**Hand-over after the customer visit: two-station robotic optical measurement cell**

The customer equips car-body plants and maintains what it supplies. It wants about 60 cells a year. Each cell scans body parts beside the line with a robot arm. One station must be loaded while the other is measured. This is a premium product: uptime comes before price, but waste will be noticed.

**Parts.** The first two are a tailgate (13 kg, about 1.1 m wide and 1.05 m high) and a rear door (17 kg, about 1.0 by 1.1 m). Each has a 16.1 mm datum hole and, level with it, a 16.1 x 22.1 mm slot. Their centres are 700 mm apart on the tailgate and 365 mm on the door. Fixtures for both are in our scope.

**Needs**
- One person loads by hand. The surface that carries the fixture is no higher than 500 mm.
- Each station carries 500 kg, fixture included.
- Front, back and edges are scanned to 0.1 mm. Once the gate is locked, the part faces the scanner within 5 s.
- Calibration can be checked every shift without anyone entering.
- The arm takes tools up to 20 kg on an ISO 9409-1-63-4-M6 hole pattern, as scanners will change.
- The customer's own fitters must be able to replace any motor, bearing or seal in the arm.
- Results and status can be read at both loading points.

**Site**
- A dry hall at 15 to 30 °C.
- Floor space of 6.5 x 6.5 m with the gates shut.
- No more than 3,300 kg in all, without the parts.
- 400 V three-phase, 10 kW at most.

**Safety.** The cell is guarded to ISO 10218-2. The loader must be protected while the arm works at the other station. A locked gate leaf holds a pull of 2 kN.

**Design reasoning**

**Seeing the back of a part**

The scanner has to see both faces of a part more than a metre wide. Its cameras sit 118 mm off centre and toe in by 9°, so their axes cross 118 / tan 9° = 745 mm ahead. With a fixed part 1.9 m from the arm, the scanner would have to stand about 2.65 m out to see the back. My arm reaches 1,846 mm to the wrist centre. A track or a much larger arm would solve that, but would use up floor and mass. I turn the part instead, on a rotary table at each station. The loader hangs it facing the gate, and half a turn brings it to the arm.

**Two tables at a right angle**

Tables on opposite sides of the arm are simplest to guard. Measured square to the fence, a table centre is 1.86 m from the arm and needs 1.54 m more, so that layout is 6.8 m long and misses the 6.5 m limit. At a right angle the fence measures about 5.45 by 5.46 m. The cabinets close the corner between the two loading gates. A monitor stands on the corner bay beyond each gate, facing outward.

**Keeping the loader and the arm apart**

A solid wall between station and arm would have to open for every measurement. Two light curtains do the job without moving parts. A round 1,800 mm platter would cross their planes by 125 to 152 mm, so each platter has two flats, 1,280 mm apart. Parked, it clears the beams by 108 mm at one table and 135 mm at the other. A switch confirms that position before the gate unlocks, and the curtain is armed only while the gate is unlocked.

Each leaf has a guard lock on the header. With 2 kN on each leaf of the 1,950 mm double gate, the header sees 2,000 x 901 = 1,802,000 N mm. A 40 x 30 x 4 tube, as deep as the fence, has a section modulus of about 4,500 mm³. It would reach 400 MPa and bend, even in S355 steel. The loading gates' headers are therefore 60 x 30 x 4 tubes, 60 mm deep along the pull: 1,802,000 / 8,600 = 210 MPa. That rules out the fence's 6063 aluminium, so the headers are S355 steel.

The lock plates on the header also stop the leaves. A stop on the floor, 40 mm high in the middle of the gate, could trip a loader carrying a door.

**Tables that needn't be accurate**

The toothed ring and its pinion have 0.24 mm of play at 240 mm radius, or 1 mrad. At the platter's rim that is 0.9 mm, nine times the allowed error. A preloaded precision drive would cost more and still leave the arm's own errors. I put reference marks on the fixtures, and the scanner joins its shots by them. Table angle and arm position then drop out of the result.

The platter is 20 mm aluminium and weighs about 112 kg. In steel it would weigh 326 kg, and two of them would take the cell past 3,300 kg. It turns on a bought crossed-roller ring. The motor hangs below the deck, which keeps the top at 450 mm.

With all 500 kg at the rim, the inertia is about 445 kg m². Reaching 60°/s in 1 s takes 445 x 1.05 = 467 N m before friction and the motor's own inertia, against 500 rated and 1,200 peak. Half a turn takes 4 s.

**Fixtures**

Solid 50 mm aluminium bars are sawn, drilled and screwed together. The part hangs on two 16 mm pins, in its hole and its slot, so scatter in the hole spacing can't strain it. Magnets keep it upright, and a toggle clamp also holds the door through its window. Dowels place each fixture on its platter.

Near the platter's middle, the tailgate would hang up to 0.55 m from the edge where the loader stands, and the door about 0.45 m. Both fixtures therefore hold their part toward the gate's side, up to 0.38 m from that edge. The door's trestle stays near the middle and holds the door out on 140 mm locators. Half a turn then brings the tailgate's face to 1,860 - 375 = 1,485 mm from the arm's axis, and the scanner works about 740 mm out. Nearer the platter's edge, the part would crowd the scanner against the arm. For the back, the scanner stands up to 1,460 mm out, within the arm's reach.

**The arm's big joints**

The shoulder stands 1,215 mm above the floor, a little below the middle of the parts' height. The worst case is the arm stretched level with 20 kg centred 200 mm beyond the flange. The link masses below are estimates.

- **J2:** tool 20 x 9.81 x 2.03 = 398 N m; forearm and wrist 24 x 9.81 x 1.5 = 353; elbow and hose gear 48 x 9.81 x 0.79 = 372; upper arm about 115. The sum is 1,240 N m against 1,590 rated. The motor brake holds 18 x 156 = 2,800 N m.
- **J3:** 243 N m for the tool and 167 for forearm and wrist make 410, against 590.
- **J1** carries no gravity torque. Its 980 N m accelerates about 220 kg m² at 4.5 rad/s².

J1 to J3 use bought cycloidal reducers with their own main bearings. J1 and J3 are hollow, so the motor cables run inside the arm, except for a loop round the shoulder. Two pins with rubber sleeves stop J1 just beyond ±170°. In a crash they bend and are renewed. The stretched arm at 195°/s brings 0.5 x 220 x 3.4² = 1,270 J, but the two pins take up 900, so they must be stronger.

**A slim wrist with its motors at the elbow**

Motors at the wrist would save gears, but each is 132 mm long and would make the end bulky between fixture and part. All three sit above the elbow axis. J4 drives the forearm through a spur pair and a hollow strain wave unit. J5 and J6 run through a tube and a 12 mm shaft inside it.

That shaft turns at about 4,600 rpm at full J6 speed. Held only by the bearings at the tube's ends, 647 mm apart, it would whirl at about 3,500 rpm. A bronze bush halfway along the tube roughly halves the span and raises that limit about fourfold.

J5 carries about 74 N m with the 20 kg tool, against 82 rated; J4 sees the same against 90. J6 has 33 N m, so a 20 kg tool may sit 168 mm off its axis; J5 and J4 then carry about 81. The price is a long gear train, and the controller must correct J5 whenever J4 turns, and J6 whenever J4 or J5 turns.

**The scanner and its hose**

Two cameras lose a surface when one of them meets glare or an edge. Three give other pairs. They and the projector screw to one 15 mm milled aluminium plate, so the printed PA12 shells carry no measuring load.

The drive shafts fill the hollow J4 unit, so the scanner's cable goes outside in a 60 mm hose. A spring retractor takes up 380 mm of slack and pulls with about 30 to 110 N.

**Making sixty a year**

- **Arm links** are sand cast, as patterns are affordable at this volume and die-casting tools aren't. Base and turret are iron, where weight isn't lifted; the links beyond are A356 aluminium. Castings get 1° of draft or more, and about 3 mm of stock on most machined faces.
- **The wrist gearbox** is a plain block and is milled from solid.
- **Spur gears** are hobbed from 16MnCr5 and case-hardened.
- **Cabinets, ducts and skirts** are laser-cut and bent sheet.
- **The fence** is sawn and welded aluminium tube with 4 mm polycarbonate panes on the inside, so a blow from within presses them onto the frame.
- **Bought:** reducers, motor windings and magnets, brakes, bearings, seals, cameras, locks and curtains.

**Assembly, cables and service**

The pedestal is anchored first. Motors are built on the bench and bolt on complete. Turret, upper arm, elbow and forearm unit follow, then harness, grease, covers, scanner and hose. Tables, cabinets, fence and ducts come next, and calibration last.

Power and encoder plugs have different threads, so they can't be swapped. Cable ways in ducts and ramp are open to an edge, so covers lift off with the plugs still on. Half of a table's skirt unscrews to reach its motor.

**Check against the brief**

- Loading during measurement, ISO 10218-2: the layout allows it; stopping distances and guarding are to be tested.
- Datum holes: met, with 0.1 mm play on the pins.
- Loading height: met, 450 mm.
- Hand loading: missed for the door, to be tested for the tailgate. The loader reaches over up to 0.38 m of platter, a price of its size. Holding the 13 kg tailgate or the 17 kg door out that far can still hurt a back, so the test must show whether one person can do it all shift. At 38 cm the NIOSH lifting equation allows 23 x 25 / 38 = 15 kg at most, so the door needs a lifting aid.
- 500 kg per station: to be tested off centre. At the rim it stands 0.6 m outside the table's feet, so the floor anchors are pulled; how hard has to be worked out.
- Facing the scanner in 5 s: met by calculation, 4 s.
- 0.1 mm on all sides: to be tested. The door has no frame round it, so shots of its far edge are joined only through overlap with others. If that fails, the trestle needs marks beyond the edge. From 20 to 30 °C the tailgate frame's outer marks also part by 1,260 x 0.000023 x 10 = 0.29 mm, so each fixture needs a temperature sensor to correct them by.
- Calibration check: a plate with eight targets stands inside the fence; the routine is to be tested.
- Hole pattern: met, four M6 holes on a 63 mm circle.
- 20 kg tool: not shown for the bare arm, as a centre 200 mm beyond the flange and 168 mm off its axis takes 81 of J5's 82 N m on estimated masses; missed with the hose at full pull. Its 110 N at 0.3 m adds 33 N m, which makes 114 at J5 against 82 rated. The 10 kg scanner makes about 72. Hose slack also limits J4 and J6. J5 needs a reducer, gears and motor for at least 114 N m, which will thicken the wrist. Held 0.235 m off J6's axis, the hose can also take 26 of that joint's 33 N m. The 7 left carry the tool only 36 mm off the axis, so J6 needs a drive for 33 + 26 = 59 N m. J4 has only 9 to spare, so its share of the full pull must be worked out.
- Repair by the customer's fitters: to be tested on the first arm. The wrist's mitre gears need shimming again.
- Status at both loading points: met, with a signal tower at each loading gate.
- Results at both loading points: missed. The monitors on the corner bays face 45° away from the gates, so the loader has to step back round the corner to read them. Each needs a bracket that turns its screen to the loader; the load on the bay has to be worked out.
- Floor space: met, 5.54 by 5.65 m over the stop buttons.
- Mass: not shown yet. The estimate is 2,970 kg of 3,300, before the changes named here, so it must be redone.
- Supply: to be tested. The ratings add up to about 9.9 kVA, but the eight motors are rated at 9.6 kW together, against the controller's 7.5 kVA, so the controller has to be set to keep them from all working at full power at once.
- 15 to 30 °C: to be tested. The computer is rated at 600 W. A 300 W cooler would carry off half of that, and the walls can't be counted on for the rest, so the cooler on the cabinet's roof carries off 800 W. It draws 500 W.
- 2 kN on a leaf: the header holds, even with both leaves pulled at once, and the whole gate is to be tested, after a sum for the rivet nuts in the rails' 2.5 mm walls. The test includes a push at the leaves' feet, which nothing stops on the floor.
- Cost: not costed.

The model below doesn't have the stronger J1 stops, the stronger J5 and J6 drives, the lifting aid, the temperature sensors or the monitors' turning brackets yet, and can't be released without them.

design.py (build123d, millimetres) builds the pieces and their assembly, and ends with product, the parts list, where each made piece names the folder of its shop programs. Part 1 of 8:

FILE: design.py
"""Two-station optical measurement cell: a six-axis arm with a three-camera scanner, two rotary tables, fence and cabinets."""

import functools
import math
from bisect import bisect
from collections import defaultdict
from contextlib import contextmanager
from itertools import accumulate
from types import SimpleNamespace as Sizes

from build123d import *


def ring(count, circle, start=0, centre=(0, 0)):
    """Points evenly spaced on a bolt circle of that diameter."""
    turns = [math.radians(start + 360 * k / count) for k in range(count)]
    return [(centre[0] + circle / 2 * math.cos(a), centre[1] + circle / 2 * math.sin(a)) for a in turns]


def corners(x, y, centre=(0, 0)):
    return [(centre[0] + i * x, centre[1] + j * y) for i in (-1, 1) for j in (-1, 1)]


# ---------------------------------------------------------------- standards
PITCH = {3: 0.5, 4: 0.7, 5: 0.8, 6: 1, 8: 1.25, 10: 1.5, 12: 1.75, 16: 2, 22: 1.5}
CLEAR = {3: 3.4, 4: 4.5, 5: 5.5, 6: 6.6, 8: 9, 10: 11, 12: 13.5, 16: 17.5}
HEAD = {3: 5.5, 4: 7, 5: 8.5, 6: 10, 8: 13, 10: 16, 12: 18, 16: 24}  # ISO 4762
SINK = {3: 6.5, 4: 8, 5: 10, 6: 11, 8: 15, 10: 18, 12: 20}
BEARINGS = {"6001": (12, 28, 8, 17.1), "6201": (12, 32, 10, 18.4), "6203": (17, 40, 12, 24.4), "6205": (25, 52, 15, 33.6),
            "6801": (12, 21, 5, 14.8), "6805": (25, 37, 7, 28.8), "6810": (50, 65, 7, 55), "6901": (12, 24, 6, 15.8)}  # bore, outside, width, inner ring
KEYS = {10: (3, 16, 1.8), 12: (4, 8, 2.5), 14: (5, 22, 3), 22: (6, 22, 3.5), 25: (3, 8, 1.8), 32: (10, 28, 5), 45: (3, 8, 1.8)}  # DIN 6885, by shaft or tube: width, length, seat
PRESS, TIGHT, LIGHT, LEAD_IN, DRAFT, STOCK, BACKLASH = 0.03, 0.02, 0.01, 0.5, 1.5, 3, 0.12  # hubs, bearing seats and motor pinions go on with retaining compound
FLOATING = Sizes(play=0.02, spring=1.5)  # each long shaft has one bearing that slides in its seat, against a wave washer of that fitted height
CLIP = Sizes(groove=9, d=18.5, thick=1.1, mouth=7.6, play=0.05, room=(19.2, 3))  # DIN 6799, for a 12 mm shaft
DOWEL = Sizes(d=12, length=30, shank=12, press=0.04, land=2, play=0.2, waist=7)  # under the arm, the slewing rings and the fixtures; the second of each pair is a diamond pin
SMALL_DOWEL = Sizes(slip=0.02, position=0.025)  # pressed into one piece, it slips into the other


def slip(d):
    """The play of a pilot of that diameter."""
    return 0.04 if d < 100 else 0.1 if d < 150 else 0.15


def over(d):
    """The bore for a pilot."""
    return d + slip(d)


def under(d):
    """The pilot for a bore."""
    return d - slip(d)


# ---------------------------------------------------------------- the arm's axes, and its pose
PEDESTAL_TOP, SHOULDER, UPPER_ARM, ELBOW_OFFSET, FOREARM, WRIST = 690, (150, 525), 790, 170, 890, 150
POSE = Sizes(shoulder=-58.5, forearm_pitch=22, wrist=50, flange=-65, far_table=31)

# ---------------------------------------------------------------- servo motors: z = 0 is the mounting face
LARGE = Sizes(name="Large", side=130, flats=130, pilot=110, circle=145, bolt=8, bolt_length=30, plate=16, frame=117, stator=(112, 76), bearing="6205", seal=40,
              shaft=22, stickout=42, tie=5, tie_hole=5.8, screw=5, ties=126, brake=(104, 40), brake_circle=90, brake_screw=20, cap=72, dome=29, side_socket=True)
MEDIUM = Sizes(name="Medium", side=90, flats=88, pilot=80, circle=100, bolt=6, bolt_length=25, plate=13, frame=110, stator=(76, 50), bearing="6203", seal=30,
               shaft=14, stickout=38, tie=4, tie_hole=4.8, screw=4, ties=85, brake=(68, 26), brake_circle=58, brake_screw=20, cap=56, dome=29, side_socket=True)
SMALL = Sizes(name="Small", side=60, flats=60, pilot=50, circle=70, bolt=5, bolt_length=20, plate=10, frame=64, stator=(50, 30), bearing="6001", seal=22,
              shaft=10, stickout=26, tie=4, tie_hole=4.5, screw=3, ties=58, brake=(43, 22), brake_circle=35, brake_screw=16, cap=50, dome=24, side_socket=False)
MOTOR = Sizes(spigot=3, shoulder=4, seal=5, air_gap=0.6, winding=13, socket=16, ear=4, wall=2, boss=22, cord=1.5, flat=0.7, set_screw=(4, 5), cap_pilot=2, cap_play=0.35, hub_screw=12)
COUPLING = Sizes(power=17, signal=12)  # the plugs' threads: neither fits the other's socket
ENCODER = Sizes(d=40, thick=1.6, holes=[(-15.5, 0), (15.5, 0)], above_brake=8, magnet=(6, 3), air=2.5, holder=(9, 5.5, 4, 2))  # holder: diameter, height, stem, pocket

# ---------------------------------------------------------------- bought reducers: z = 0 is the case's seat, +z the output side
J1_REDUCER = Sizes(name="J1", d=250, flange=24, pilot=(199, 18), out=(160, 55), case=(8, ring(12, 228, 15)), sunk=0, output=(12, ring(8, 134, 22.5)), through=0,
                   input=(104, -20, 45), cam=(114, 36), hollow=64, spigot=70, gear=(6, ring(6, 88)), seal=(204, 3), face_seal=(106, 3), channel=(49, 8, 3))
J2_REDUCER = Sizes(name="J2", d=238, flange=36, pilot=(202, 29), out=(190, 64), case=(10, ring(12, 222, 15)), sunk=0, output=(10, ring(12, 150, 15)), through=0,
                   input=(42, -71, 30), cam=(32, 30), hollow=0, seal=(203, 2))
J3_REDUCER = Sizes(name="J3", d=196, flange=32, pilot=(158, 18), out=(154, 58), case=(8, ring(12, 177, 15)), sunk=10, output=(10, ring(8, 122, 22.5)), through=0,
                   input=(84, -25, 52), cam=(100, 42), hollow=48, spigot=54, gear=(5, ring(6, 70)), seal=(160, 2), face_seal=(80, 3))
J4_REDUCER = Sizes(name="J4", d=164, flange=28, pilot=(120, 14), out=(128, 34), case=(6, ring(8, 148, 22.5)), sunk=13, output=(6, ring(8, 90, 22.5)), through=6.5,
                   input=(45, -58, 26), cam=(72, 16), hollow=36, seal=(126, 2))
J5_REDUCER = Sizes(name="J5", d=112, flange=-14, pilot=(86, -12), out=(76, 18), case=(4, ring(8, 100, 22.5)), sunk=5, output=(5, ring(6, 58)), through=6,
                   input=(12, -29, 8), cam=(40, 16), hollow=0, seal=(87, 1.5))
J6_REDUCER = Sizes(name="J6", d=124, flange=32, pilot=(80, 6), out=(92, 36), case=(5, ring(8, 110, 22.5)), sunk=7, output=(5, ring(6, 80, 30)), through=0,
                   input=(12, -95, 28), cam=(56, 16), hollow=0, seal=(88, 2))
RATIO = Sizes(j1=36.75, j2=156, j3=40, j4=80, j5=80, j6=50)
RECESS = 4  # an output's pilot in the link that it carries
OUTPUT_BACK = 4.3  # a strain wave unit's output begins so far over its seat

# ---------------------------------------------------------------- spur gears: module, teeth, width
J1_GEAR, J1_PINION = (2, 92, 18), (2, 23, 22)
J3_GEAR, J3_PINION = (1.5, 96, 15), (1.5, 24, 17)
SHAFT_GEAR, WRIST_PINION = (1, 58, 8), (1, 47, 10)
PINION_HUB, WRIST_HUBS = 10, (34, 22, 10)
CHEEK_GEAR = (1.25, 52, 10)
SLEW_GEAR, SLEW_PINION = (4, 120, 36), (4, 18, 34)


def centres(gear, pinion):
    return gear[0] * (gear[1] + pinion[1]) / 2


# ---------------------------------------------------------------- links
BASE = Sizes(foot=(480, 430, 24), cone=(192, 176), top=185, deck=165, wall=10, box=(-330, 100, 172), window=(140, 110), window_z=88, bolts=corners(205, 180), dowels=[(215, -125), (-215, 125)],
             plate=(186, 156, 6), lugs=6.5, screws=[(y, z) for y in (-82, 82) for z in (-67, 0, 67)], tube=(60, 52, 304), stop=158)
OUTLET = Sizes(d=10, riser=7, at=45, z=171, mouth=179, plug=(12, 1.5, 10), rib=(24, 159))  # J1's old grease leaves under the reducer, through the base's deck
BUFFER = Sizes(d=20, seat=18, high=44, sleeve=(24, 36), stretch=0.6)  # the two J1 stop pins
TURRET = Sizes(r=250, back=170, notch=(125, 92), under=236, top=304, ceiling=275, rim=12, boss=140, motor_z=298, motor_angle=240, drum=125, near=-20, motor_y=-23, far=52,
               web=(50, 245), ears=[(-146, -12), (-108, 56), (-50, 64)], tabs=[(115, 622), (185, 622)], seal=(60, 75, 8),
               drains=[(60, -205), (190, -70), (-195, 60), (-200, -70)], filler=(-70, 10), plugs=[(150, 445), (68, 525)], clamp=(10, 80), hose=(40, 270))
COVER = Sizes(half=238, low=305, high=606, front=-265, back=48, radii=(80, 25), edge=22, cut=((-238, -215), (-95, 48)), split=50, wall=3.5, crown=6.5, notch=(10, 365, 44))
ARM = Sizes(mid=169, near=57, far=-58, wall=8, hubs=(116, 98), pad=35, windows=(176, 148), lids=(216, 184), lid_circles=(200, 168), hatch=(200, 76), hatch_x=430, clamp=(185, -35),
            hatch_screws=corners(75, 27), tube=(45, 38), lid=4,
            rows=[(0, -109, 109, -51, 51, 6), (60, -106, 106, -51, 51, 6), (130, -94, 100, -51, 51, 6), (230, -76, 88, -50, 50, 5.5), (400, -57, 77, -48, 48, 5),
                  (600, -50, 78, -46, 46, 5), (690, -66, 84, -48, 48, 5.5), (750, -86, 90, -50, 50, 6), (790, -91, 91, -51, 51, 6)])
ELBOW = Sizes(r=98, near=-4, far=58, parting=2, plate=8, rim=5, lobe=58, tail=(-155, 92), floor=14, pad=(108, -30, 76), screws=[(y, z) for y in (11, 43) for z in (-14, 24, 62)],
              dowels=[(27, 5), (27, 43)], ears=[(0, -104), (-155, -100), (-216, 79), (72, -75)], seal=(45, 60, 7), port=(-150, -45), face=-215, nose=(25, 58),
              plugs=[(40, -40), (40, 40)], mark=-60, grommet=(46, 38, 83, 106))
GEARBOX = Sizes(rear=60, front=144, half=88, low=84, high=262, corner=22, chamber=(156, 101), plate=12, screws=corners(68, 68, (0, ELBOW_OFFSET)), planes=(88, 76, 64),
                angles=(90, 210, 330), riser=[(80, -45), (108, -45)], hood_z=(130, 225), plug=80, haunch=45, dowels=[(48, ELBOW_OFFSET + 74), (-48, ELBOW_OFFSET - 74)])
HOOD = Sizes(outline=[(60, 101), (60, 262), (-150, 262), (-178, 235), (-228, 101)], wall=3, panel=(-58, 60), panel_low=88, panel_top=-5, sheet=1.5, rear_screw=-50)
TUBE = Sizes(start=174, end=710, flange=(67, 16), outline=[(52, 198), (52, 270), (54, 430), (51, 620), (49, 690)], collar=(62, 12), wall=7, bulkhead=16, spigot=56,
             screws=[(y, z) for y, z in ring(12, 108) if abs(z) > abs(y)], drive=(28, 16), needle=(18, 12), bush=16, key=5)
FORK = Sizes(rear=-180, apex=-130, gap=44, face=86, floor=70, seat=56, arm=47, discs=(74, 56), box=40, pocket=37, gear=72, lid=4, cap=12,
             lid_screws=[(-172, 0), (-130, -42), (-130, 42), (-88, -42), (-88, 42)], cap_screws=ring(4, 130, 45), far_screws=ring(4, 94, 0)[:2] + ring(1, 94, 270), plug=(-100, 0), flange=14)
SLEEVE = Sizes(d=50, flange=(72, 8), inner=30, screws=ring(4, 61, 45), shaft=12, tip=9, end=85, bearing="6001", collar=16)
MITRE = Sizes(small=(1, 26, 9.5, 23, 30), large=(1.5, 30, 17, 34, 30), hollow=(1.5, 30, 17, 38, 46), shim=0.5, key=23)  # module, teeth, toe, hub diameter, bearing's face
COLLAR = (8, 3)  # on a guide tube: wider by, thick; the reducer's output traps it
HAND = Sizes(hub=44, half=41, far=43, seal=5, neck=40, flare=(80, 90), r=62, face=104, bearing=30, throat=28, chamber=(44, 44))
RETAINER = Sizes(flange=(78, 3), play=0.15)  # between the J6 reducer and its input's bearing
FLANGE = Sizes(d=124, thick=14, pilot=40, screws=ring(4, 63, 45), dowel=(31.5, 0))  # ISO 9409-1-63-4-M6

# ---------------------------------------------------------------- hose pack and scanner
HOSE = Sizes(d=60, clamp=(84, 34), foot=62, stud=20, rings=[("elbow", (385, -42, 468), (1, 0.05, -0.55)), ("elbow", (530, -20, 315), (1, 0.2, -0.9)), ("forearm", (655, 0, 266), (1, 0, 0.25))])
HARNESS = Sizes(d=33, clamp=(48, 20), foot=COVER.notch[1] - TURRET.top, stud=12)
RETRACTOR = Sizes(y=-45, z=378, rail=(308, 12), ends=(-283, 297), cap=22, tube=(90, 3), rod=33, slider=110, holder=31, fin=20, top=52, stroke=380, spring=(42, 2.5, 31, 150), floor=10, play=0.5,
                  post=(100, 54), post_length=200)
MOUNT = Sizes(d=120, high=50, foot=(50, 10, 80), foot_screws=[(40, -26), (40, 26)], arm_angle=155, arm_screws=[(22, 0), (48, -16), (48, 16)], ball=(235, 118), ball_screws=[(150, 0), (168, 0)])
SCANNER = Sizes(axis=200, plate=15, lobe_at=118, lobe=56, waist=88, front=112, rear=-62, box=(66, -62, 128, -195), wall=3, toe_in=9, tab=70, tab_screws=[(-22, -120), (22, -120)],
                camera_hole=60, camera_screws=ring(3, 72), projector_screws=corners(42, 42), front_screws=ring(3, 148, 30), rear_screws=ring(3, 324, 90),
                board=(90, 50), board_at=(0, 88, -76), board_holes=corners(39, 19), sink=(80, 34), sink_screws=corners(30, 30), fan=(80, 25), fan_screws=corners(35.75, 35.75),
                lid=(100, 100), lid_z=-132, lid_screws=corners(43, 43), socket=(0, 86))

# ---------------------------------------------------------------- the cell
PEDESTAL = Sizes(floor=(1220, 290), top=(1000, 220), adapter=(800, 150), plate=25, column=(610, 10), gusset=(170, 110, 12), anchors=ring(8, 1120, 22.5), screws=corners(330, 230),
                 hose=(-110, 455), relief=(-440, 0), ramp=(780, -400, 330, -865), ramp_way=(-355, 90), sheet=3)
TABLE = Sizes(at=[(-325, -1860), (1885, 330)], side=1250, corner=100, deck=(368, 12), skirt=3, legs=corners(230, 230), leg=(80, 4), foot=(140, 10), ring=(300, 370, 50), platter=(1800, 1280, 20),
              inner_screws=ring(12, 335, 15), outer_screws=ring(12, 415, 15), grid=250, motor=(130, 110, 300), shaft=32, motor_screws=corners(52, 52), hub=170, hub_screws=ring(3, 144), strip=(900, 130),
              dowels=ring(2, 335, 90), anchors=[(-55, -55), (55, 55)], jack=(55, -55))
SKIRT_WAY = (-100, 40)
PARK = Sizes(flag=(0, 500), switches=[(0, 500), (-500, 0)], gap=2, barrel=30)  # a table is parked with one flat toward its light curtain
BAR, BAR_SUNK, BRACE = 50, 16, 250  # fixture section
FRAME = Sizes(half=630, sills=250, posts_y=-170, high=1450, mid=500, ribs=205, hold=500, upper=260, hanger=100, lower=440, stand=(60, 140), sensor=-370, pins=350,
              dowels=400, sensor_head=-150, beam_targets=(-415, -140, 140, 415), post_targets=(965, 1245))
TRESTLE = Sizes(x=(-500, 250), y=(-90, 190), high=415, rails=(110, 390), tie=250, mast=(-100, 635), locators=(-280, 120), pins=(-200, 165),
                dowels=-190, head=230, overhang=35, rest=45, sensor_head=-20, targets=(-380, -50), side_target=-400, post_target=340, head_target=15)
TOGGLE = Sizes(pivot=35, reach=192, bar=(12, 16), pad=18, screws=18)  # through the door's window, it presses the sill onto the upper rest
REST = Sizes(d=25, high=10, pin=16, land=12, nose=30, play=0.1, slot=6)  # the work hangs on two pins, by a hole and a slot; weak magnets keep it upright
FIXTURE_DOWELS = [[(x, -FRAME.sills) for x in (-FRAME.dowels, FRAME.dowels)], [(x, TRESTLE.dowels) for x in TRESTLE.x]]
FENCE = Sizes(start=(3380, -1565), high=2000, low=75, mid=(850, 1100), thick=40, wall=2.5, narrow=150, wide=250, post=25, gap=8, drop=55, pane=4, lap=15, header=30,
              corner_bay=1080, long_bay=1235, short_bay=850, leaf=963, splice=25, foot=(70, 135, 280, 10), foot_holes=(-35, 25), foot_top=260, hinge_z=(400, 1600), handle_z=1000,
              gusset=(330, 400, 6), foot_nose=32, end_foot=660, pane_screws=(190, 57), low_screws=(8, 115, 18), plate=3, tower=(22, 85), tower_screws=27)
CURTAIN = Sizes(at={9: (-1974, -1112, 0), 0: (3284, -1112, 180), 4: (1110, 1963, 270), 13: (1110, -3308, 90)}, half=50, screws=corners(30, 30), top_screws=[(30, -32), (30, 32)], bracket=(90, 80), clear=6)  # by the bay that each stands at
CURTAIN_FOOT = Sizes(reach=145, thick=20, sunk=9, jacks=[(0, -36), (-36, 130), (36, 130)], anchors=[(0, 75), (0, 115)], slot=(26, 16))
STRAP = Sizes(holes=(66, 146), wide=36, angles=(155, 80))  # from each end of the fence to the cabinets' roof
LOCK = Sizes(from_edge={1: 150, 2: 70}, under=80, half=40, deep=46, flange=4, actuator_screws=32, tongue=(36, 6, 38), play=(5, 4), bolt=(10, 40), bolt_at=(-12, 24), travel=20,
             plate=(130, 130, 10), window=(100, 44))  # one for each leaf; the play is sideways and in height
LOCK.screws = corners(50, 38, (0, -LOCK.under))
HEADER = Sizes(deep={1: FENCE.thick, 2: 60}, wall=4, corner=6)  # a steel tube; its depth along the pull goes by the number of leaves
CLEAT = Sizes(long=170, arm=70, top=HEADER.corner, step=48, low=130, edge=4, relief=18, thick=10, holes=corners(52.5, 35, (92.5, FENCE.narrow / 2)))  # from the header's end, and down from its top
RIVET_NUT = Sizes(m=8, d=11, length=16)
GATE_HINGE = Sizes(out=14, plate=6, half=50, knuckle=22, pin=12, reach=38, screws=32, adjust=4, post_line=16)
LIMITER = Sizes(pivot=300, arm=400, pin=10, middle=FENCE.leaf / 2, lugs=190, lug_drop=20, screws=18)  # under the header, it stops a leaf square open
STATION = Sizes(size=(72, 96, 56), stop=(0, 14), reset=(0, -32), lug=4, bays={0: 1, 4: 1, 13: -1})  # bays: the end at which the gate lies
MONITOR = Sizes(size=(1040, 100, 640), lugs=300, lift=12, shift=85, bevel=30, vents=(14, 28, 60))
HINGE = Sizes(out=12, reach=26, swing=90)
CABINET = Sizes(at=(1676, -3368), turn=46, high=1997, computer=(845, 690), switch=(1470, 420), sheet=1.5, lips=(68, 265), front=25, band=150, roof=3, end=2480, gap=4,
                mullions=[(0, 40), (805, 1085), (2280, 2480)], cooler=(430, 380), cooler_screws=corners(315, 170), shelf=(1615, 430, 220, 1200), buttons=[(1590, 1370), (1600, 1480)],
                handle_z=1450, tower=(1670, 160), units=(900, 1400), unit_screws=corners(226, 130), way=(80, 50),
                roof_screws=[(80, 645), (780, 645), (135, 90), (820, 85), (935, 160), (965, 75), (1565, 75), (1705, 75), (2295, 80)])
INSIDE = Sizes(plate=(600, 900, 25, 3), plate_z=700, shelves=(700, 1190), shelf=(110, 630, 30, 2), case=(200, 450, 420), case_at=(226, 375), post=(30, 13.5, 18))  # in the cabinets
CAM = Sizes(reach=27, thick=3, square=8, spindle=10, flats=20, ramp=(18, 8, 2.5), back=CABINET.front + CABINET.sheet + 0.1)  # turns in behind the cabinet's lip or centre post
TAB = Sizes(wide=80, deep=70, high=40, thick=3, inset=110)  # anchors a cabinet or the stand to the floor
CONTACTS = Sizes(stop=(30, 44, 45), switch=(60, 70, 60), gap=6.5, screws=corners(24, 24))  # behind the wide door
DOOR_FRAME = Sizes(inset=5, deep=20, wide=60, wall=2, levels=(540, 1010, 1420), seal=(14, 5), sill=(60, 25, 2))  # tubes behind the wide door's skin
RODS = Sizes(at=52, reach=42, pinion=25, travel=20, wide=16, thick=3, short=8, guide=8, last_guide=56)  # the wide door's three-point lock
DUCT = Sizes(wide=250, narrow=180, high=60, sheet=3, length=1470, main=(-1923, -995), side=(1110, -865, 2765), slant=(1110, -1010), branch=(520, 820, 495), tread=60, hole=(40, 26), mouth=22,
             studs=[(-1, 1380, 1), (-1, 1250, 1), (1, 1250, 1), (-1, 200, -1), (-1, 340, 1)], stud_z=36,
             to_ramp=600, to_table=940, exit=1850, tab=(100, 110), tabs=[(0, "-X", 140), (1, "-X", 1240), (2, "-X", 100), (3, "+X", 680), (3, "+X", 1415), (3, "+X", 2130), (4, "-X", 200)])
DUCT.main_ways = [("+X", DUCT.to_ramp), ("-X", DUCT.to_table)]
DUCT.side_ways = [(way, y - DUCT.side[1]) for way, y in (("-X", TABLE.at[1][1] + SKIRT_WAY[0]), ("+X", DUCT.branch[1]), ("-X", DUCT.exit), ("+X", DUCT.exit))]
RAMP_ENTRY = DUCT.main[0] + DUCT.length + 1 + DUCT.to_ramp
STAND = Sizes(at=(-1030, 940), size=(650, 300, 880), corner=60, plate=(500, 580, 10), plate_z=570, screws=corners(230, 270),
              targets=[(x, z) for x in (-80, 0, 80) for z in (-90, 70)] + [(-80, -10), (80, -10)])
CONTROLLER = Sizes(at=(-1080, 1410), size=(600, 460, 830), top=(340, 250, 180), top_at=(10, 65), pendant=(150, 620))
PILOT = {2.2: 1.7, 2.9: 2.3, 6.3: 5}  # for tapping screws


# ================================================================ modelling aids
WAYS = {"+X": (1, 0, 0), "-X": (-1, 0, 0), "+Y": (0, 1, 0), "-Y": (0, -1, 0), "+Z": (0, 0, 1), "-Z": (0, 0, -1)}
UP, DOWN = (Align.CENTER, Align.CENTER, Align.MIN), (Align.CENTER, Align.CENTER, Align.MAX)
features, FEATURES = [], {}


def piece(make):
    """Builds a piece once, and keeps the list of its features for the machine programs."""
    built = {}

    @functools.wraps(make)
    def once(*sizes, **named):
        key = repr((sizes, named))
        if key not in built:
            features.clear()
            built[key] = make(*sizes, **named)
            FEATURES[id(built[key])] = list(features)
        return built[key]
    return once


def note(kind, **sizes):
    features.append(Sizes(kind=kind, **sizes))


def spots(way, level, points=((0, 0),)):
    """Places on the face at that level which looks that way; points are given on the other two axes."""
    k = "XYZ".index(way[1])
    return [Location(Plane((*p[:k], level, *p[k:]), (1, 0, 0) if k else (0, 1, 0), WAYS[way])) for p in points]


def side(axis, level):
    """The sketch plane square to an axis, on the other two axes in their order."""
    return {"X": Plane.YZ.offset(level), "Y": Plane.XZ.offset(-level), "Z": Plane.XY.offset(level)}[axis]


def outline(*points, radius=0):
    with BuildSketch() as sketch:
        Polygon(*(points if sum(a[0] * b[1] - a[1] * b[0] for a, b in zip(points, points[1:] + points[:1])) > 0 else points[::-1]), align=None)
        if radius:
            fillet(sketch.vertices(), radius)
    return sketch.sketch


def oblong(x0, x1, y0, y1, radius=0):
    return outline((x0, y0), (x1, y0), (x1, y1), (x0, y1), radius=radius)


def disc(d, centre=(0, 0)):
    with BuildSketch() as sketch:
        with Locations(centre):
            Circle(d / 2)
    return sketch.sketch


def octagon(flats, cut=None, radius=0):
    a = flats / 2
    b = a - cut if cut else a * math.tan(math.pi / 8)
    return outline((a, -b), (a, b), (b, a), (-b, a), (-a, b), (-a, -b), (-b, -a), (b, -a), radius=radius)


def pear(x0, r0, x1, r1):
    """Two circles on the x axis and their tangents, x0 < x1."""
    c = (r0 - r1) / (x1 - x0)
    s = math.sqrt(1 - c * c)
    a, b = (x0 + r0 * c, r0 * s), (x1 + r1 * c, r1 * s)
    with BuildSketch() as sketch:
        with BuildLine():
            ThreePointArc(a, (x0 - r0, 0), (a[0], -a[1]))
            Line((a[0], -a[1]), (b[0], -b[1]))
            ThreePointArc((b[0], -b[1]), (x1 + r1, 0), b)
            Line(b, a)
        make_face()
    return sketch.sketch


def blended(sketch, radius, hollow_only=False):
    """Rounds the corners that are left where outlines were joined."""
    face = sketch.face()
    sharp = [v for v in face.outer_wire().vertices()
             if abs(Vector.dot(*(e.tangent_at(Vector(v)) for e in face.outer_wire().edges() if any((Vector(w) - Vector(v)).length < 1e-4 for w in e.vertices())))) < 0.999]
    return Sketch([face.fillet_2d(radius, [v for v in sharp if not hollow_only or sum(face.is_inside(Vector(v) + Vector(p)) for p in ring(12, 1, 7)) > 6])])


def slab(sketch, axis, start, end, taper=0, mode=Mode.ADD):
    """Extrudes a sketch along an axis, from one level to another."""
    way = Vector(WAYS["+" + axis]) * math.copysign(1, end - start)
    face = (side(axis, start) * sketch).faces()
    face = [f if f.normal_at().dot(way) > 0 else -f for f in face]
    return extrude(face, abs(end - start), dir=way, taper=taper, mode=mode)


def drafted(sketch, axis, parting, low, high, mode=Mode.ADD):
    """A cast shape that narrows both ways from its parting."""
    for end in (low, high):
        slab(sketch, axis, parting, end, DRAFT, mode)


def layer(sketch, z0, z1):
    """One step of a piece that is cut from plate or block."""
    note("layer", face=sketch.face(), z0=z0, z1=z1)
    slab(sketch, "Z", z0, z1)


def revolved(points, axis=Axis.Z, mode=Mode.ADD):
    """Revolves a section of (diameter, distance along the axis)."""
    plane = Plane(axis.position, (0, 1, 0) if abs(axis.direction.X) > 0.5 else (1, 0, 0), axis.direction)
    revolve(Face(Wire.make_polygon([plane.from_local_coords((d / 2, 0, z)) for d, z in points])), axis, mode=mode)


def turned(*points, lead=LEAD_IN):
    """A turned section of (diameter, z), counter-clockwise, with a lead-in chamfer on every outside corner."""
    section = []
    for before, here, after in zip(points[-1:] + points[:-1], points, points[1:] + points[:1]):
        a, b = (Vector((q[0] - here[0]) / 2, q[1] - here[1]) for q in (before, after))
        if lead and here[0] and abs(a.dot(b)) < 1e-9 and b.cross(a).Z > 0 and min(a.length, b.length) > 1.9 * lead:
            section += [(here[0] + 2 * lead * v.X, here[1] + lead * v.Y) for v in (a.normalized(), b.normalized())]
        else:
            section.append(here)
    note("turned", section=section)
    revolved(section)


def sleeve(d, bore, z0, z1, lead=LEAD_IN):
    turned((bore, z0), (d, z0), (d, z1), (bore, z1), lead=lead)


def rod(places, d, length, mode=Mode.ADD):
    """Cylinders that stand on these places, or hang under them if the length is negative."""
    if places:
        with Locations(*places):
            Cylinder(d / 2, abs(length), align=UP if length > 0 else DOWN, mode=mode)


def block(x0, x1, y0, y1, z0, z1, radius=0, mode=Mode.ADD):
    slab(oblong(x0, x1, y0, y1, radius), "Z", z0, z1, mode=mode)


def drilled(places, d, depth, kind="drill", **more):
    for place in places:
        note(kind, place=place, d=d, depth=depth, **more)
    rod(places, d, -depth, Mode.SUBTRACT)


def reamed(places, d, depth):
    drilled(places, d, depth, "ream")


def tapped(places, m, depth, through=False, pitch=None):
    pitch = pitch or PITCH[m]
    drilled(places, m, depth, "tap", pitch=pitch, through=through)
    if not through:
        rod(places, m - pitch, -depth - 3 * pitch, Mode.SUBTRACT)


def counterbored(places, m, depth, sunk):
    drilled(places, CLEAR[m], depth)
    drilled(places, SINK[m], sunk, "sink")


def bored(places, d, depth, fit=False):
    """A round pocket; a seat that fits has a lead-in."""
    drilled(places, d, depth, "bore", fit=fit)
    if fit:
        with Locations(*places):
            Cone(d / 2, d / 2 + LEAD_IN, LEAD_IN, align=DOWN, mode=Mode.SUBTRACT)


def motor_seat(places, size, depth):
    """The bore for a motor's pilot, and round it the step for its O-ring, which is squeezed by a fifth."""
    bored(places, size.pilot + 1.2 + 2 * MOTOR.cord, 0.8 * MOTOR.cord)
    bored([place * Pos(0, 0, -0.8 * MOTOR.cord) for place in places], over(size.pilot), depth - 0.8 * MOTOR.cord, fit=True)


def tube_seat(place, d, depth):
    bored([place], d + COLLAR[0] + 1, COLLAR[1])
    bored([place * Pos(0, 0, -COLLAR[1])], d, depth - COLLAR[1], fit=True)


def seal_groove(inner, cord, face, way):
    """In a face, for an O-ring that is squeezed by a fifth."""
    floor = face + math.copysign(0.8 * cord, way)
    revolved([(inner, face), (inner + 2.7 * cord, face), (inner + 2.7 * cord, floor), (inner, floor)], mode=Mode.SUBTRACT)


def oil_holes(places, depth):
    tapped(places, 10, depth, through=True, pitch=1)


def witness(places):
    """A zero mark: with the axis at zero it stands opposite its fellow on the next link."""
    drilled(places, 3, 3.5, "mark")


def clip_groove(z, way=1):
    """For the E-clip that keeps a gear whose outer face lies at z."""
    near, far = z + way * CLIP.play, z + way * (CLIP.thick + 2 * CLIP.play)
    note("groove", z0=min(near, far), z1=max(near, far), bottom=CLIP.groove, d=SLEEVE.shaft)
    revolved([(CLIP.groove, near), (SLEEVE.shaft + 1, near), (SLEEVE.shaft + 1, far), (CLIP.groove, far)], mode=Mode.SUBTRACT)


def pocket(sketch, way, level, depth, kind="pocket"):
    note(kind, face=(side(way[1], level) * sketch).face(), way=way, depth=depth)
    slab(sketch, way[1], level, level - depth * sum(WAYS[way]), mode=Mode.SUBTRACT)


def faced(sketch, way, level, stock=STOCK):
    """Takes the stock off a cast face, down to this level."""
    pocket(sketch, way, level + stock * sum(WAYS[way]), stock, "face")


def keyseat(shaft, z):
    """A seat on the +x side for the key whose middle lies at z."""
    width, length, depth = KEYS[shaft]
    note("keyseat", shaft=shaft, z=z, width=width, length=length, depth=depth)
    slab(Pos(0, z) * Rot(0, 0, 90) * slot(length + 0.2, width), "X", shaft / 2 - depth, shaft / 2 + 1, mode=Mode.SUBTRACT)


def keyway(shaft, z0, z1):
    width, _, depth = KEYS[shaft]
    note("keyway", width=width, to=shaft / 2 - depth + min(width, 8) + 0.2, z0=z0, z1=z1)
    block(0, features[-1].to, -width / 2, width / 2, z0, z1, mode=Mode.SUBTRACT)


def slot(length, width):
    with BuildSketch() as sketch:
        SlotOverall(length, width)
    return sketch.sketch


def half_tooth(module, pitch, r, thinned=BACKLASH):
    """Half the angle that an involute tooth takes up at radius r, on a wheel of that pitch radius."""
    angle, involute = math.radians(20), lambda a: math.tan(a) - a
    return (math.pi * module / 2 - thinned) / (2 * pitch) + involute(angle) - involute(math.acos(min(1, pitch * math.cos(angle) / r)))


def teeth(gear, z0):
    """Cuts involute teeth into the blank's rim, one of them on +x."""
    module, count, width = gear
    pitch, angle = module * count / 2, math.radians(20)
    base, tip, root = pitch * math.cos(angle), pitch + module, pitch - 1.25 * module
    half = lambda r: half_tooth(module, pitch, r)
    polar = lambda r, a: (r * math.cos(a), r * math.sin(a), z0)
    foot, step, gaps = max(base, root), 2 * math.pi / count, []
    radii = (foot, (foot + tip) / 2, tip + 0.05)
    for k in range(count):
        a, b = ([polar(r, (k + end) * step + sign * half(r)) for r in radii] for end, sign in ((0, 1), (1, -1)))
        left, right, blend = k * step + half(foot), (k + 1) * step - half(foot), min(0.32 * module, 0.6 * (base - root))
        floor = [a[0], polar(root + blend, left), polar(root, left + blend / root), polar(root, right - blend / root), polar(root + blend, right), b[0]] if root < base else [a[0], b[0]]
        rim = [a[2], polar(tip + module, (k + 0.5) * step), b[2]]
        lines = [Edge.make_line(p, q) for run in (floor, rim) for p, q in zip(run, run[1:])]
        gaps.append(Face(Wire([Edge.make_three_point_arc(*a), Edge.make_three_point_arc(*b), *lines])))
    note("teeth", module=module, count=count, z0=z0, z1=z0 + width)
    extrude(gaps, width, dir=(0, 0, 1), mode=Mode.SUBTRACT)


def mitre_teeth(module, count, toe):
    """Cuts the teeth of a mitre gear whose apex is the origin, one of them on +x."""
    heel, root2 = module * count / 2, math.sqrt(2)
    pitch = heel * root2
    radii = (pitch - 1.25 * module, pitch - 0.1 * module, pitch + 1.05 * module)

    def corner(r, turn, z):
        reach = z * r / (2 * pitch - r)
        return (reach * math.cos(turn), reach * math.sin(turn), z)

    def gap(z):
        a, b = ([corner(r, end + sign * root2 * half_tooth(module, pitch, r, BACKLASH / 2), z) for r in radii] for end, sign in ((0, 1), (2 * math.pi / count, -1)))
        rim = corner(pitch + 2 * module, math.pi / count, z)
        return Wire([Edge.make_three_point_arc(*a), Edge.make_line(a[2], rim), Edge.make_line(rim, b[2]), Edge.make_three_point_arc(*b[::-1]), Edge.make_line(b[0], a[0])])

    cutter = Solid.make_loft([gap(toe - 2 * module), gap(heel + 2 * module)], ruled=True)
    with PolarLocations(0, count):
        add(cutter, mode=Mode.SUBTRACT)


def tip(gear):
    return gear[0] * (gear[1] + 2)


def sawn(section, length, mitre=0):
    """A length of stock along z, from 0. A mitre shortens its -x side at both ends."""
    note("sawn", section=section, length=length, mitre=mitre)
    if section["type"] in ("round", "tube"):
        shape = disc(section["d"]) - disc(section["d"] - 2 * section["wall"]) if "wall" in section else disc(section["d"])
    elif section["type"] == "polygon":
        shape = outline(*section["outline"]) - [outline(*hole) for hole in section["holes"]] if section["holes"] else outline(*section["outline"])
    elif section["type"] == "angle":
        w, h, t = section["w"], section["h"], section["wall"]
        shape = outline((0, 0), (w, 0), (w, t), (t, t), (t, h), (0, h))
    else:
        x, y, t, r = section["w"] / 2, section["h"] / 2, section.get("wall"), section.get("r")
        shape = oblong(-x, x, -y, y, r) - oblong(t - x, x - t, t - y, y - t, max(0, r - t)) if t else oblong(-x, x, -y, y)
    spare = mitre and section["w"] / 2 * math.tan(math.radians(mitre))
    slab(shape, "Z", -spare, length + spare)
    if mitre:
        x, y = section["w"] / 2, section["h"]
        slab(outline((-x, spare), (x, -spare), (x, length + spare), (-x, length - spare)), "Y", -y, y, mode=Mode.INTERSECT)


def bent_section(path, thick, radius):
    """Of sheet that is bent along a path of corners, and lies on the left of it."""
    points = [Vector(p) for p in path]
    ways = [(b - a).normalized() for a, b in zip(points, points[1:])]
    edges, ends = [], []
    for skin in (0, thick):
        last = first = points[0] + Vector(-ways[0].Y, ways[0].X) * skin
        for corner, a, b in zip(points[1:], ways, ways[1:]):
            turn = math.copysign(1, a.cross(b).Z)
            outer = radius + thick * (turn > 0)
            back = outer * math.tan(math.radians(a.get_angle(b)) / 2)
            centre = corner - a * back + Vector(-a.Y, a.X) * outer * turn
            arc = [centre - Vector(-w.Y, w.X) * turn * (outer - skin * turn) for w in (a, (a + b).normalized(), b)]
            edges += [Edge.make_line(last, arc[0]), Edge.make_three_point_arc(*arc)]
            last = arc[2]
        ends.append((first, points[-1] + Vector(-ways[-1].Y, ways[-1].X) * skin))
        edges.append(Edge.make_line(last, ends[-1][1]))
    return Face(Wire(edges + [Edge.make_line(*pair) for pair in zip(*ends)]))


def folded(path, thick, radius, length):
    """Bent sheet that runs along z from 0."""
    note("folded", path=path, thick=thick, radius=radius, length=length)
    extrude(bent_section(path, thick, radius), length, dir=(0, 0, 1))


def tray(wide, high, deep, thick, radius):
    """Sheet with a flange on each of its four sides, open toward +y."""
    note("tray", wide=wide, high=high, deep=deep, thick=thick, radius=radius)
    back = radius + thick
    slab(bent_section([(0, 0), (0, -deep), (wide, -deep), (wide, 0)], thick, radius), "Z", back, high - back)
    slab(bent_section([(0, high), (-deep, high), (-deep, 0), (0, 0)], thick, radius), "X", back, wide - back)


def open_way(way, level, height, z, thick):
    """A cable way that is slotted down to the sheet's edge: the cover is set over cables that already have their plugs."""
    pocket(disc(DUCT.hole[0], (height, z)) + oblong(-1, height, z - DUCT.mouth / 2, z + DUCT.mouth / 2), way, level, thick, "notch")


def section(x, y0, y1, z0, z1, n):
    """A full, rounded outline across x, drafted both ways from z = 0."""
    y, half, edges = (y0 + y1) / 2, (y1 - y0) / 2, []
    for high in (z1, z0):
        lean = math.tan(math.radians(DRAFT + 0.5)) * abs(high)
        turns = [k * math.pi / 400 for k in range(401)]
        rise = [abs(math.sin(t)) ** (2 / n) if 0 < k < 400 else 0 for k, t in enumerate(turns)]
        fine = [Vector(x, y + (half - lean * r) * math.copysign(abs(math.cos(t)) ** (2 / n), math.cos(t)), high * r) for t, r in zip(turns, rise)]
        run = [0, *accumulate((b - a).length for a, b in zip(fine, fine[1:]))]
        marks = [(bisect(run, s := run[-1] * k / 12) - 1, s) for k in range(1, 12)]
        points = [fine[0], *(fine[i] + (fine[i + 1] - fine[i]) * ((s - run[i]) / (run[i + 1] - run[i])) for i, s in marks), fine[-1]]
        ways = [Vector(0, -lean, way * high).normalized() * (run[-1] / 12) for way in (1, -1)]
        edges.append(Edge.make_spline(points, ways, parameters=list(range(13)), scale=False))
    return Wire(edges)


def flowing(rows, wall=0, count=20):
    """A smooth solid along x through rows (x, y0, y1, z0, z1, fullness); with a wall, the room inside it."""
    rows = [(x, y0 + wall, y1 - wall, z0 + wall, z1 - wall, n) for x, y0, y1, z0, z1, n in rows]
    rates = [[(v - u) / (b[0] - a[0]) for u, v in zip(a, b)] for a, b in zip(rows, rows[1:])]
    slopes = [rates[0], *([2 * p * q / (p + q) if p * q > 0 else 0 for p, q in zip(a, b)] for a, b in zip(rates, rates[1:])), rates[-1]]
    wires = []
    for i in range(count):
        x = rows[0][0] + (rows[-1][0] - rows[0][0]) * i / (count - 1)
        k = min(bisect([r[0] for r in rows], x), len(rows) - 1) - 1
        h = rows[k + 1][0] - rows[k][0]
        t = (x - rows[k][0]) / h
        wires.append(section(*((1 + 2 * t) * (1 - t) ** 2 * a + t * (1 - t) ** 2 * h * p + t * t * (3 - 2 * t) * b + t * t * (t - 1) * h * q
                               for a, b, p, q in zip(rows[k], rows[k + 1], slopes[k], slopes[k + 1]))))
    return Solid.make_loft(wires)


# ================================================================ base and turret
J1_MOTOR = ring(1, 2 * centres(J1_GEAR, J1_PINION), TURRET.motor_angle)[0]


@functools.cache
def base_pattern():
    (long, wide, thick), (rear, half, high) = BASE.foot, BASE.box
    with BuildPart() as part:
        slab(oblong(-long / 2, long / 2, -wide / 2, wide / 2, 60), "Z", -STOCK, thick, DRAFT)
        revolved([(0, 0), (2 * BASE.cone[0] + 16, 0), (2 * BASE.cone[0] + 14, thick + 1), (2 * BASE.cone[0], thick + 12), (2 * BASE.cone[1], BASE.top + STOCK), (0, BASE.top + STOCK)])
        slab(oblong(rear - 40, -100, -half - 4, half + 4, 14), "Z", -STOCK, high, DRAFT - 0.4)
    return part.part


@functools.cache
def base_room():
    rear, half, high = BASE.box
    low, top = (2 * (r - BASE.wall) for r in BASE.cone)
    with BuildPart() as part:
        revolved([(0, -STOCK), (low + 4, -STOCK), (top + 4, BASE.deck - 8), (top - 12, BASE.deck), (0, BASE.deck)])
        slab(oblong(-OUTLET.rib[0] / 2, OUTLET.rib[0] / 2, BASE.tube[0] / 2 + 4, BASE.cone[0], 8), "Z", BASE.deck + 1, OUTLET.rib[1], 10, Mode.SUBTRACT)
        slab(oblong(rear + 12, -100, BASE.wall - half, half - BASE.wall, 12), "Z", BASE.wall + 2, high - BASE.wall - 2, DRAFT - 0.4)
    return part.part


@functools.cache
def base_window():
    """The connector plate's seat and the window in it, which the core forms."""
    (rear, half, high), (wide, tall) = BASE.box, BASE.window
    with BuildPart() as part:
        block(rear - 50, rear, -2 * half, 2 * half, -high, 2 * high)
        slab(oblong(-wide / 2, wide / 2, BASE.window_z - tall / 2, BASE.window_z + tall / 2, 12), "X", rear, rear + 20)
    return part.part


@piece
def make_base():
    (long, wide, thick), rear, (m, bolts) = BASE.foot, BASE.box[0], J1_REDUCER.output
    with BuildPart() as part:
        add(base_pattern())
        add(base_room(), mode=Mode.SUBTRACT)
        add(base_window(), mode=Mode.SUBTRACT)
        faced(oblong(rear - 8, long / 2 + 2, -wide / 2 - 2, wide / 2 + 2), "-Z", 0)
        drilled(spots("-Z", 0, BASE.bolts), CLEAR[16], thick)
        faced(oblong(-180, 180, -180, 180), "+Z", BASE.top)
        bored(spots("+Z", BASE.top), over(J1_REDUCER.out[0]), RECESS, fit=True)
        tube_seat(Pos(0, 0, BASE.top - RECESS), BASE.tube[0], BASE.top - RECESS - BASE.deck)
        drilled(spots("+Z", BASE.top - RECESS, bolts), CLEAR[m], BASE.top - RECESS - BASE.deck)
        bored(spots("+Z", BASE.top, [(-BASE.stop, 0)]), BUFFER.d, BUFFER.seat, fit=True)
        reamed(spots("-Z", 0, BASE.dowels), DOWEL.d, thick)
        mouth, (plug, pitch, length) = spots("+Y", OUTLET.mouth, [(0, OUTLET.z)]), OUTLET.plug
        drilled(mouth, OUTLET.d, OUTLET.mouth - OUTLET.at + OUTLET.d / 2)
        tapped(mouth, plug, length + 4, pitch=pitch)
        drilled(spots("+Z", BASE.top - RECESS, [(0, OUTLET.at)]), OUTLET.riser, BASE.top - RECESS - OUTLET.z - 1)
        witness(spots("+Z", BASE.box[2] + 1, [(-TURRET.r - 8, 0)]))
        tapped(spots("-X", rear, [(y, BASE.window_z + z) for y, z in BASE.screws]), 6, 18, through=True)
    return part.part


def skirt(inset=0):
    """The turret's round skirt, cut back where the upper arm swings down."""
    (x, y), r = TURRET.notch, TURRET.r
    return disc(2 * (r - inset)) & outline((-r, -r), (r, -r), (r, y - inset), (x - inset, y - inset), (x - 10 - inset, TURRET.back - inset), (-r, TURRET.back - inset))


def roof(low, high):
    """The skirt's section across the parting, with its draft."""
    reach = TURRET.r + 20
    fall = reach * math.tan(math.radians(1.1))
    return outline((0, low), (reach, low + fall), (reach, high - fall), (0, high), (-reach, high - fall), (-reach, low + fall))


def shoulder_wall(grown=0):
    (x, z), (left, right), r = SHOULDER, TURRET.web, TURRET.drum + grown
    return blended(disc(2 * r, SHOULDER) + outline((left - grown, TURRET.top - 30), (right + grown, TURRET.top - 30), (x + r - 6, z - 20), (left - grown, z - 20), radius=0), 6)


@functools.cache
def turret_pattern():
    with BuildPart() as part:
        slab(skirt(), "Z", TURRET.under - STOCK, TURRET.top)
        slab(roof(0, TURRET.top), "X", -TURRET.r - 5, TURRET.r + 5, mode=Mode.INTERSECT)
        drafted(shoulder_wall(), "Y", 0, TURRET.near, TURRET.far - 4)
        slab(disc(2 * TURRET.drum - 6, SHOULDER), "Y", 0, TURRET.far + STOCK, DRAFT)
        slab(disc(2 * TURRET.drum - 6, SHOULDER), "Y", 0, TURRET.motor_y - STOCK, DRAFT)
        slab(disc(J2_REDUCER.pilot[0] - 8, SHOULDER), "Y", TURRET.far + STOCK, 12, 3, Mode.SUBTRACT)
        slab(oblong(TURRET.web[0] + 20, TURRET.web[1] - 14, TURRET.top + 16, SHOULDER[1] - TURRET.drum - 8, 14), "Y", TURRET.far - 4, 2, 4, Mode.SUBTRACT)
    return part.part


@functools.cache
def turret_room():
    gallery = skirt(TURRET.rim) - disc(2 * TURRET.boss) - disc(LARGE.circle + 30, J1_MOTOR) - oblong(0, TURRET.r, -24, TURRET.back) - oblong(-TURRET.r, 0, -6, 6) - oblong(-TURRET.r, TURRET.r, 110, TURRET.r)
    with BuildPart() as part:
        slab(Sketch([blended(Sketch([f]), 5).face() for f in gallery.faces() if f.area > 2000]), "Z", TURRET.under - STOCK, TURRET.top - 17)
        slab(disc(tip(J1_GEAR) - 2), "Z", TURRET.under - STOCK, TURRET.ceiling - STOCK)
    return part.part


@piece
def make_turret():
    (x, z), (d, seal, seal_width) = SHOULDER, TURRET.seal
    motor = Pos(*J1_MOTOR) * Rot(0, 0, TURRET.motor_angle)
    half = LARGE.side / 2 + 3
    with BuildPart() as part:
        add(turret_pattern())
        add(turret_room(), mode=Mode.SUBTRACT)
        faced(oblong(-TURRET.r - 2, TURRET.r + 2, -TURRET.r - 2, TURRET.back + 2), "-Z", TURRET.under)
        bored(spots("-Z", TURRET.under), over(J1_REDUCER.pilot[0]), J1_REDUCER.pilot[1] + 1, fit=True)
        bored(spots("-Z", TURRET.under + J1_REDUCER.pilot[1] + 1), tip(J1_GEAR) + 5, TURRET.ceiling - TURRET.under - J1_REDUCER.pilot[1] - 1)
        bored(spots("-Z", TURRET.ceiling), seal, seal_width, fit=True)
        bored(spots("-Z", TURRET.ceiling + seal_width), d + 2, TURRET.top - TURRET.ceiling - seal_width)
        tapped(spots("-Z", TURRET.under, J1_REDUCER.case[1]), J1_REDUCER.case[0], 13)
        bored(spots("-Z", TURRET.under, [(BASE.stop, 0)]), BUFFER.d, BUFFER.seat, fit=True)
        pocket(motor * oblong(-half, half, -half, half, 11), "+Z", TURRET.top, TURRET.top - TURRET.motor_z)
        motor_seat(spots("+Z", TURRET.motor_z, [J1_MOTOR]), LARGE, MOTOR.spigot + 1)
        bored(spots("+Z", TURRET.motor_z - MOTOR.spigot - 1, [J1_MOTOR]), tip(J1_PINION) + 8, LARGE.stickout - MOTOR.spigot)
        tapped(spots("+Z", TURRET.motor_z, ring(4, LARGE.circle, TURRET.motor_angle + 45, J1_MOTOR)), LARGE.bolt, 16)
        tapped(spots("+Z", TURRET.top, TURRET.ears), 5, 12)
        tapped(spots("+Z", TURRET.top, [TURRET.clamp]), 10, 15)
        oil_holes(spots("+Z", TURRET.top, [TURRET.filler]), TURRET.top - TURRET.ceiling)
        drilled(spots("+Z", TURRET.top, TURRET.drains), 6, 20)
        faced(oblong(x - 125, x + 125, z - 125, z + 125), "-Y", TURRET.motor_y)
        motor_seat(spots("-Y", TURRET.motor_y, [SHOULDER]), LARGE, MOTOR.spigot + 1)
        bored(spots("-Y", TURRET.motor_y + MOTOR.spigot + 1, [SHOULDER]), 70, 32)
        tapped(spots("-Y", TURRET.motor_y, ring(4, LARGE.circle, 45, SHOULDER)), LARGE.bolt, 16)
        tapped(spots("-Y", TURRET.motor_y, TURRET.tabs), 5, 10)
        oil_holes(spots("-Y", TURRET.motor_y, TURRET.plugs), 36)
        faced(oblong(x - 125, x + 125, z - 125, z + 125), "+Y", TURRET.far)
        bored(spots("+Y", TURRET.far, [SHOULDER]), over(J2_REDUCER.pilot[0]), J2_REDUCER.pilot[1] + 2, fit=True)
        tapped(spots("+Y", TURRET.far, [(x + u, z + v) for u, v in J2_REDUCER.case[1]]), J2_REDUCER.case[0], 21.5)
        tapped(spots("+Y", TURRET.back, [TURRET.hose]), 10, HOSE.stud + 3)
        witness(spots("-X", -TURRET.r - 1, [(0, TURRET.under + 10)]) + spots("+X", x + TURRET.drum, [(TURRET.far - 14, z)]))
    return part.part


@functools.cache
def cover_body(sign, inset):
    """One half of the hood over the J1 and J2 motors, drafted away from the seam; or the room in it."""
    (lower, upper), (a, b), seam = COVER.radii, COVER.cut, COVER.split + 0.3 * sign
    crown = inset and COVER.crown  # the wall thickens toward the crown, which feeds it
    near, far = seam - 40 * sign, sign * (COVER.half - crown)
    fall = lambda x: inset + (x - seam) * (sign * math.tan(math.radians(1.1)) + 0.8 * (crown - inset) / (far - seam))
    face = outline(*[(x, COVER.low + fall(x)) for x in (near, far)], *[(x, COVER.high - fall(x)) for x in (far, near)]).face()
    for k, radius in ((0, lower), (-1, upper)):
        face = face.fillet_2d(radius - 0.8 * crown, [face.vertices().filter_by_position(Axis.X, far - 0.01, far + 0.01).sort_by(Axis.Y)[k]])
    ends = (near - sign, far + sign)
    with BuildPart() as part:
        slab(Sketch([face]), "Y", COVER.front - 10, COVER.back + 10)
        slab(outline(*[(x, COVER.front + fall(x)) for x in ends], *[(x, COVER.back - fall(x)) for x in ends[::-1]]), "Z", 0, 700, mode=Mode.INTERSECT)
        fillet([e for e in part.faces().sort_by(Axis.Y)[0].edges() if abs(e.center().X - near) > 1], COVER.edge - 0.8 * crown)
        shift = 0.9 * crown / math.cos(math.atan2(b[0] - a[0], b[1] - a[1]))
        slab(outline((2 * a[0] - b[0] + shift, 2 * a[1] - b[1]), (300, 2 * a[1] - b[1]), (300, 2 * b[1] - a[1]), (2 * b[0] - a[0] + shift, 2 * b[1] - a[1])), "Z", 0, 700, mode=Mode.INTERSECT)
        block(*sorted((seam, 300 * sign)), -300, 100 if sign < 0 else TURRET.motor_y, 0, 700, mode=Mode.INTERSECT)
    return part.part


@piece
def make_waist_cover():
    x, z, width = COVER.notch
    with BuildPart() as part:
        add(cover_body(-1, 0))
        for ear in TURRET.ears:
            slab(disc(20, ear) + oblong(ear[0], ear[0] + 26, ear[1] - 28, ear[1] + 6, 4), "Z", TURRET.top - 4, TURRET.top + 10)
        add(cover_body(-1, COVER.wall), mode=Mode.SUBTRACT)
        slab(roof(0, TURRET.top), "X", -TURRET.r, TURRET.r, mode=Mode.SUBTRACT)
        slab(outline((-152, -215), (60, -215), (60, 36), (-88, 36), (-152, -80)), "Z", TURRET.top - 6, TURRET.top + 16, mode=Mode.SUBTRACT)
        block(SHOULDER[0] - TURRET.drum - 4, 80, TURRET.motor_y - 2, 60, 290, COVER.high + 1, mode=Mode.SUBTRACT)
        block(x - width / 2, 80, 30, 60, 250, z + width / 2, mode=Mode.SUBTRACT)
        drilled(spots("+Z", TURRET.top + 10, TURRET.ears), CLEAR[5], 12)
    return part.part

@piece
def make_shoulder_cover():
    with BuildPart() as part:
        add(cover_body(1, 0))
        for x, z in TURRET.tabs:
            slab(oblong(x - 12, x + 12, COVER.high - 8, z + 10, 3), "Y", TURRET.motor_y - 4, TURRET.motor_y)
        add(cover_body(1, COVER.wall), mode=Mode.SUBTRACT)
        drilled(spots("-Y", TURRET.motor_y - 4, TURRET.tabs), CLEAR[5], 4)
    return part.part


# ================================================================ upper arm: x along it, z toward the motors
ARM_HUBS = [(0, 0), (UPPER_ARM, 0)]


@functools.cache
def arm_pattern():
    with BuildPart() as part:
        add(flowing(ARM.rows))
        for centre, r in zip(ARM_HUBS, ARM.hubs):
            drafted(disc(2 * r, centre), "Z", 0, ARM.far - STOCK, ARM.near + STOCK)
        slab(Pos(ARM.hatch_x, 12) * oblong(-ARM.hatch[0] / 2, ARM.hatch[0] / 2, -ARM.hatch[1] / 2 - 3, ARM.hatch[1] / 2 + 3, 16), "Z", -30, ARM.far - STOCK, 3)
        slab(disc(44, ARM.clamp), "Z", -30, ARM.far - STOCK, 3)
    return part.part


@functools.cache
def arm_room():
    with BuildPart() as part:
        add(flowing(ARM.rows, ARM.wall))
        for centre, r, window in zip(ARM_HUBS, ARM.hubs, ARM.windows):
            slab(disc(2 * r - 8, centre), "Z", ARM.pad, ARM.near, mode=Mode.SUBTRACT)
            slab(disc(2 * (r - ARM.wall - 3), centre), "Z", ARM.far + 18, ARM.pad)
            slab(disc(window, centre), "Z", ARM.far - STOCK, -20)
        slab(Pos(ARM.hatch_x, 12) * slot(ARM.hatch[0] - 30, 38), "Z", ARM.far - STOCK, -20)
    return part.part


@piece
def make_upper_arm():
    with BuildPart() as part:
        add(arm_pattern())
        add(arm_room(), mode=Mode.SUBTRACT)
        for (x, y), r, reducer, circle in zip(ARM_HUBS, ARM.hubs, (J2_REDUCER, J3_REDUCER), ARM.lid_circles):
            m, bolts = reducer.output
            faced(oblong(x - r, x + r, -r, r), "+Z", ARM.near)
            bored(spots("+Z", ARM.near, [(x, y)]), over(reducer.out[0]), RECESS, fit=True)
            drilled(spots("+Z", ARM.near - RECESS, [(x + u, v) for u, v in bolts]), CLEAR[m], ARM.near - RECESS - ARM.pad)
            faced(oblong(x - r, x + r, -r, r), "-Z", ARM.far)
            tapped(spots("-Z", ARM.far, ring(6, circle, 30, (x, y))), 5, 10)
        tube_seat(Pos(UPPER_ARM, 0, ARM.near - RECESS), ARM.tube[0], ARM.near - RECESS - ARM.pad)
        faced(oblong(ARM.hubs[0], ARM.hatch_x + ARM.hatch[0] / 2, -60, 60), "-Z", ARM.far)
        tapped(spots("-Z", ARM.far, [(ARM.hatch_x + x, 12 + y) for x, y in ARM.hatch_screws]), 5, 10)
        tapped(spots("-Z", ARM.far, [ARM.clamp]), 10, 20, through=True)
        witness(spots("-Y", -ARM.hubs[0], [(0, ARM.near - 6)]) + [Pos(UPPER_ARM, 0, 0) * Rot(0, 0, ELBOW.mark - 90) * spots("+X", ARM.hubs[1], [(0, ARM.near - 5)])[0]])
    return part.part


@piece
def make_hub_lid(end):
    with BuildPart() as part:
        layer(disc(ARM.lids[end]), 0, ARM.lid)
        drilled(spots("+Z", ARM.lid, ring(6, ARM.lid_circles[end], 30)), CLEAR[5], ARM.lid)
        if not end:
            drilled(spots("+Z", ARM.lid), 46, ARM.lid)
    return part.part


@piece
def make_arm_hatch():
    x, y = ARM.hatch[0] / 2 - 3, ARM.hatch[1] / 2
    with BuildPart() as part:
        layer(oblong(-x, x, -y, y, 13), 0, ARM.lid)
        drilled(spots("+Z", ARM.lid, ARM.hatch_screws), CLEAR[5], ARM.lid)
    return part.part


@piece
def make_guide_tube(d, bore, length, seat):
    collar, foot = d + COLLAR[0], seat - COLLAR[1]
    with BuildPart() as part:
        turned((bore, 0), (d + 3 * PRESS, 0), (d + 3 * PRESS, foot), (collar, foot), (collar, seat), (d, seat), (d, length), (bore, length), lead=1)
    return part.part


# ================================================================ elbow: origin on J3, x along the forearm
J3_MOTOR = (-centres(J3_GEAR, J3_PINION), 0)
WRIST_MOTORS = [ring(1, 2 * centres(SHAFT_GEAR, WRIST_PINION), angle)[0] for angle in GEARBOX.angles]


def eared(y, parting):
    """The rim that the elbow's casing and cover share, at that level of its draft."""
    inset = abs(y - parting) * math.tan(math.radians(DRAFT))
    return side("Y", y) * blended(pear(ELBOW.tail[0], ELBOW.tail[1] - inset, 0, ELBOW.r - inset) + [disc(22 - 2 * inset, ear) for ear in ELBOW.ears], 5 + inset)
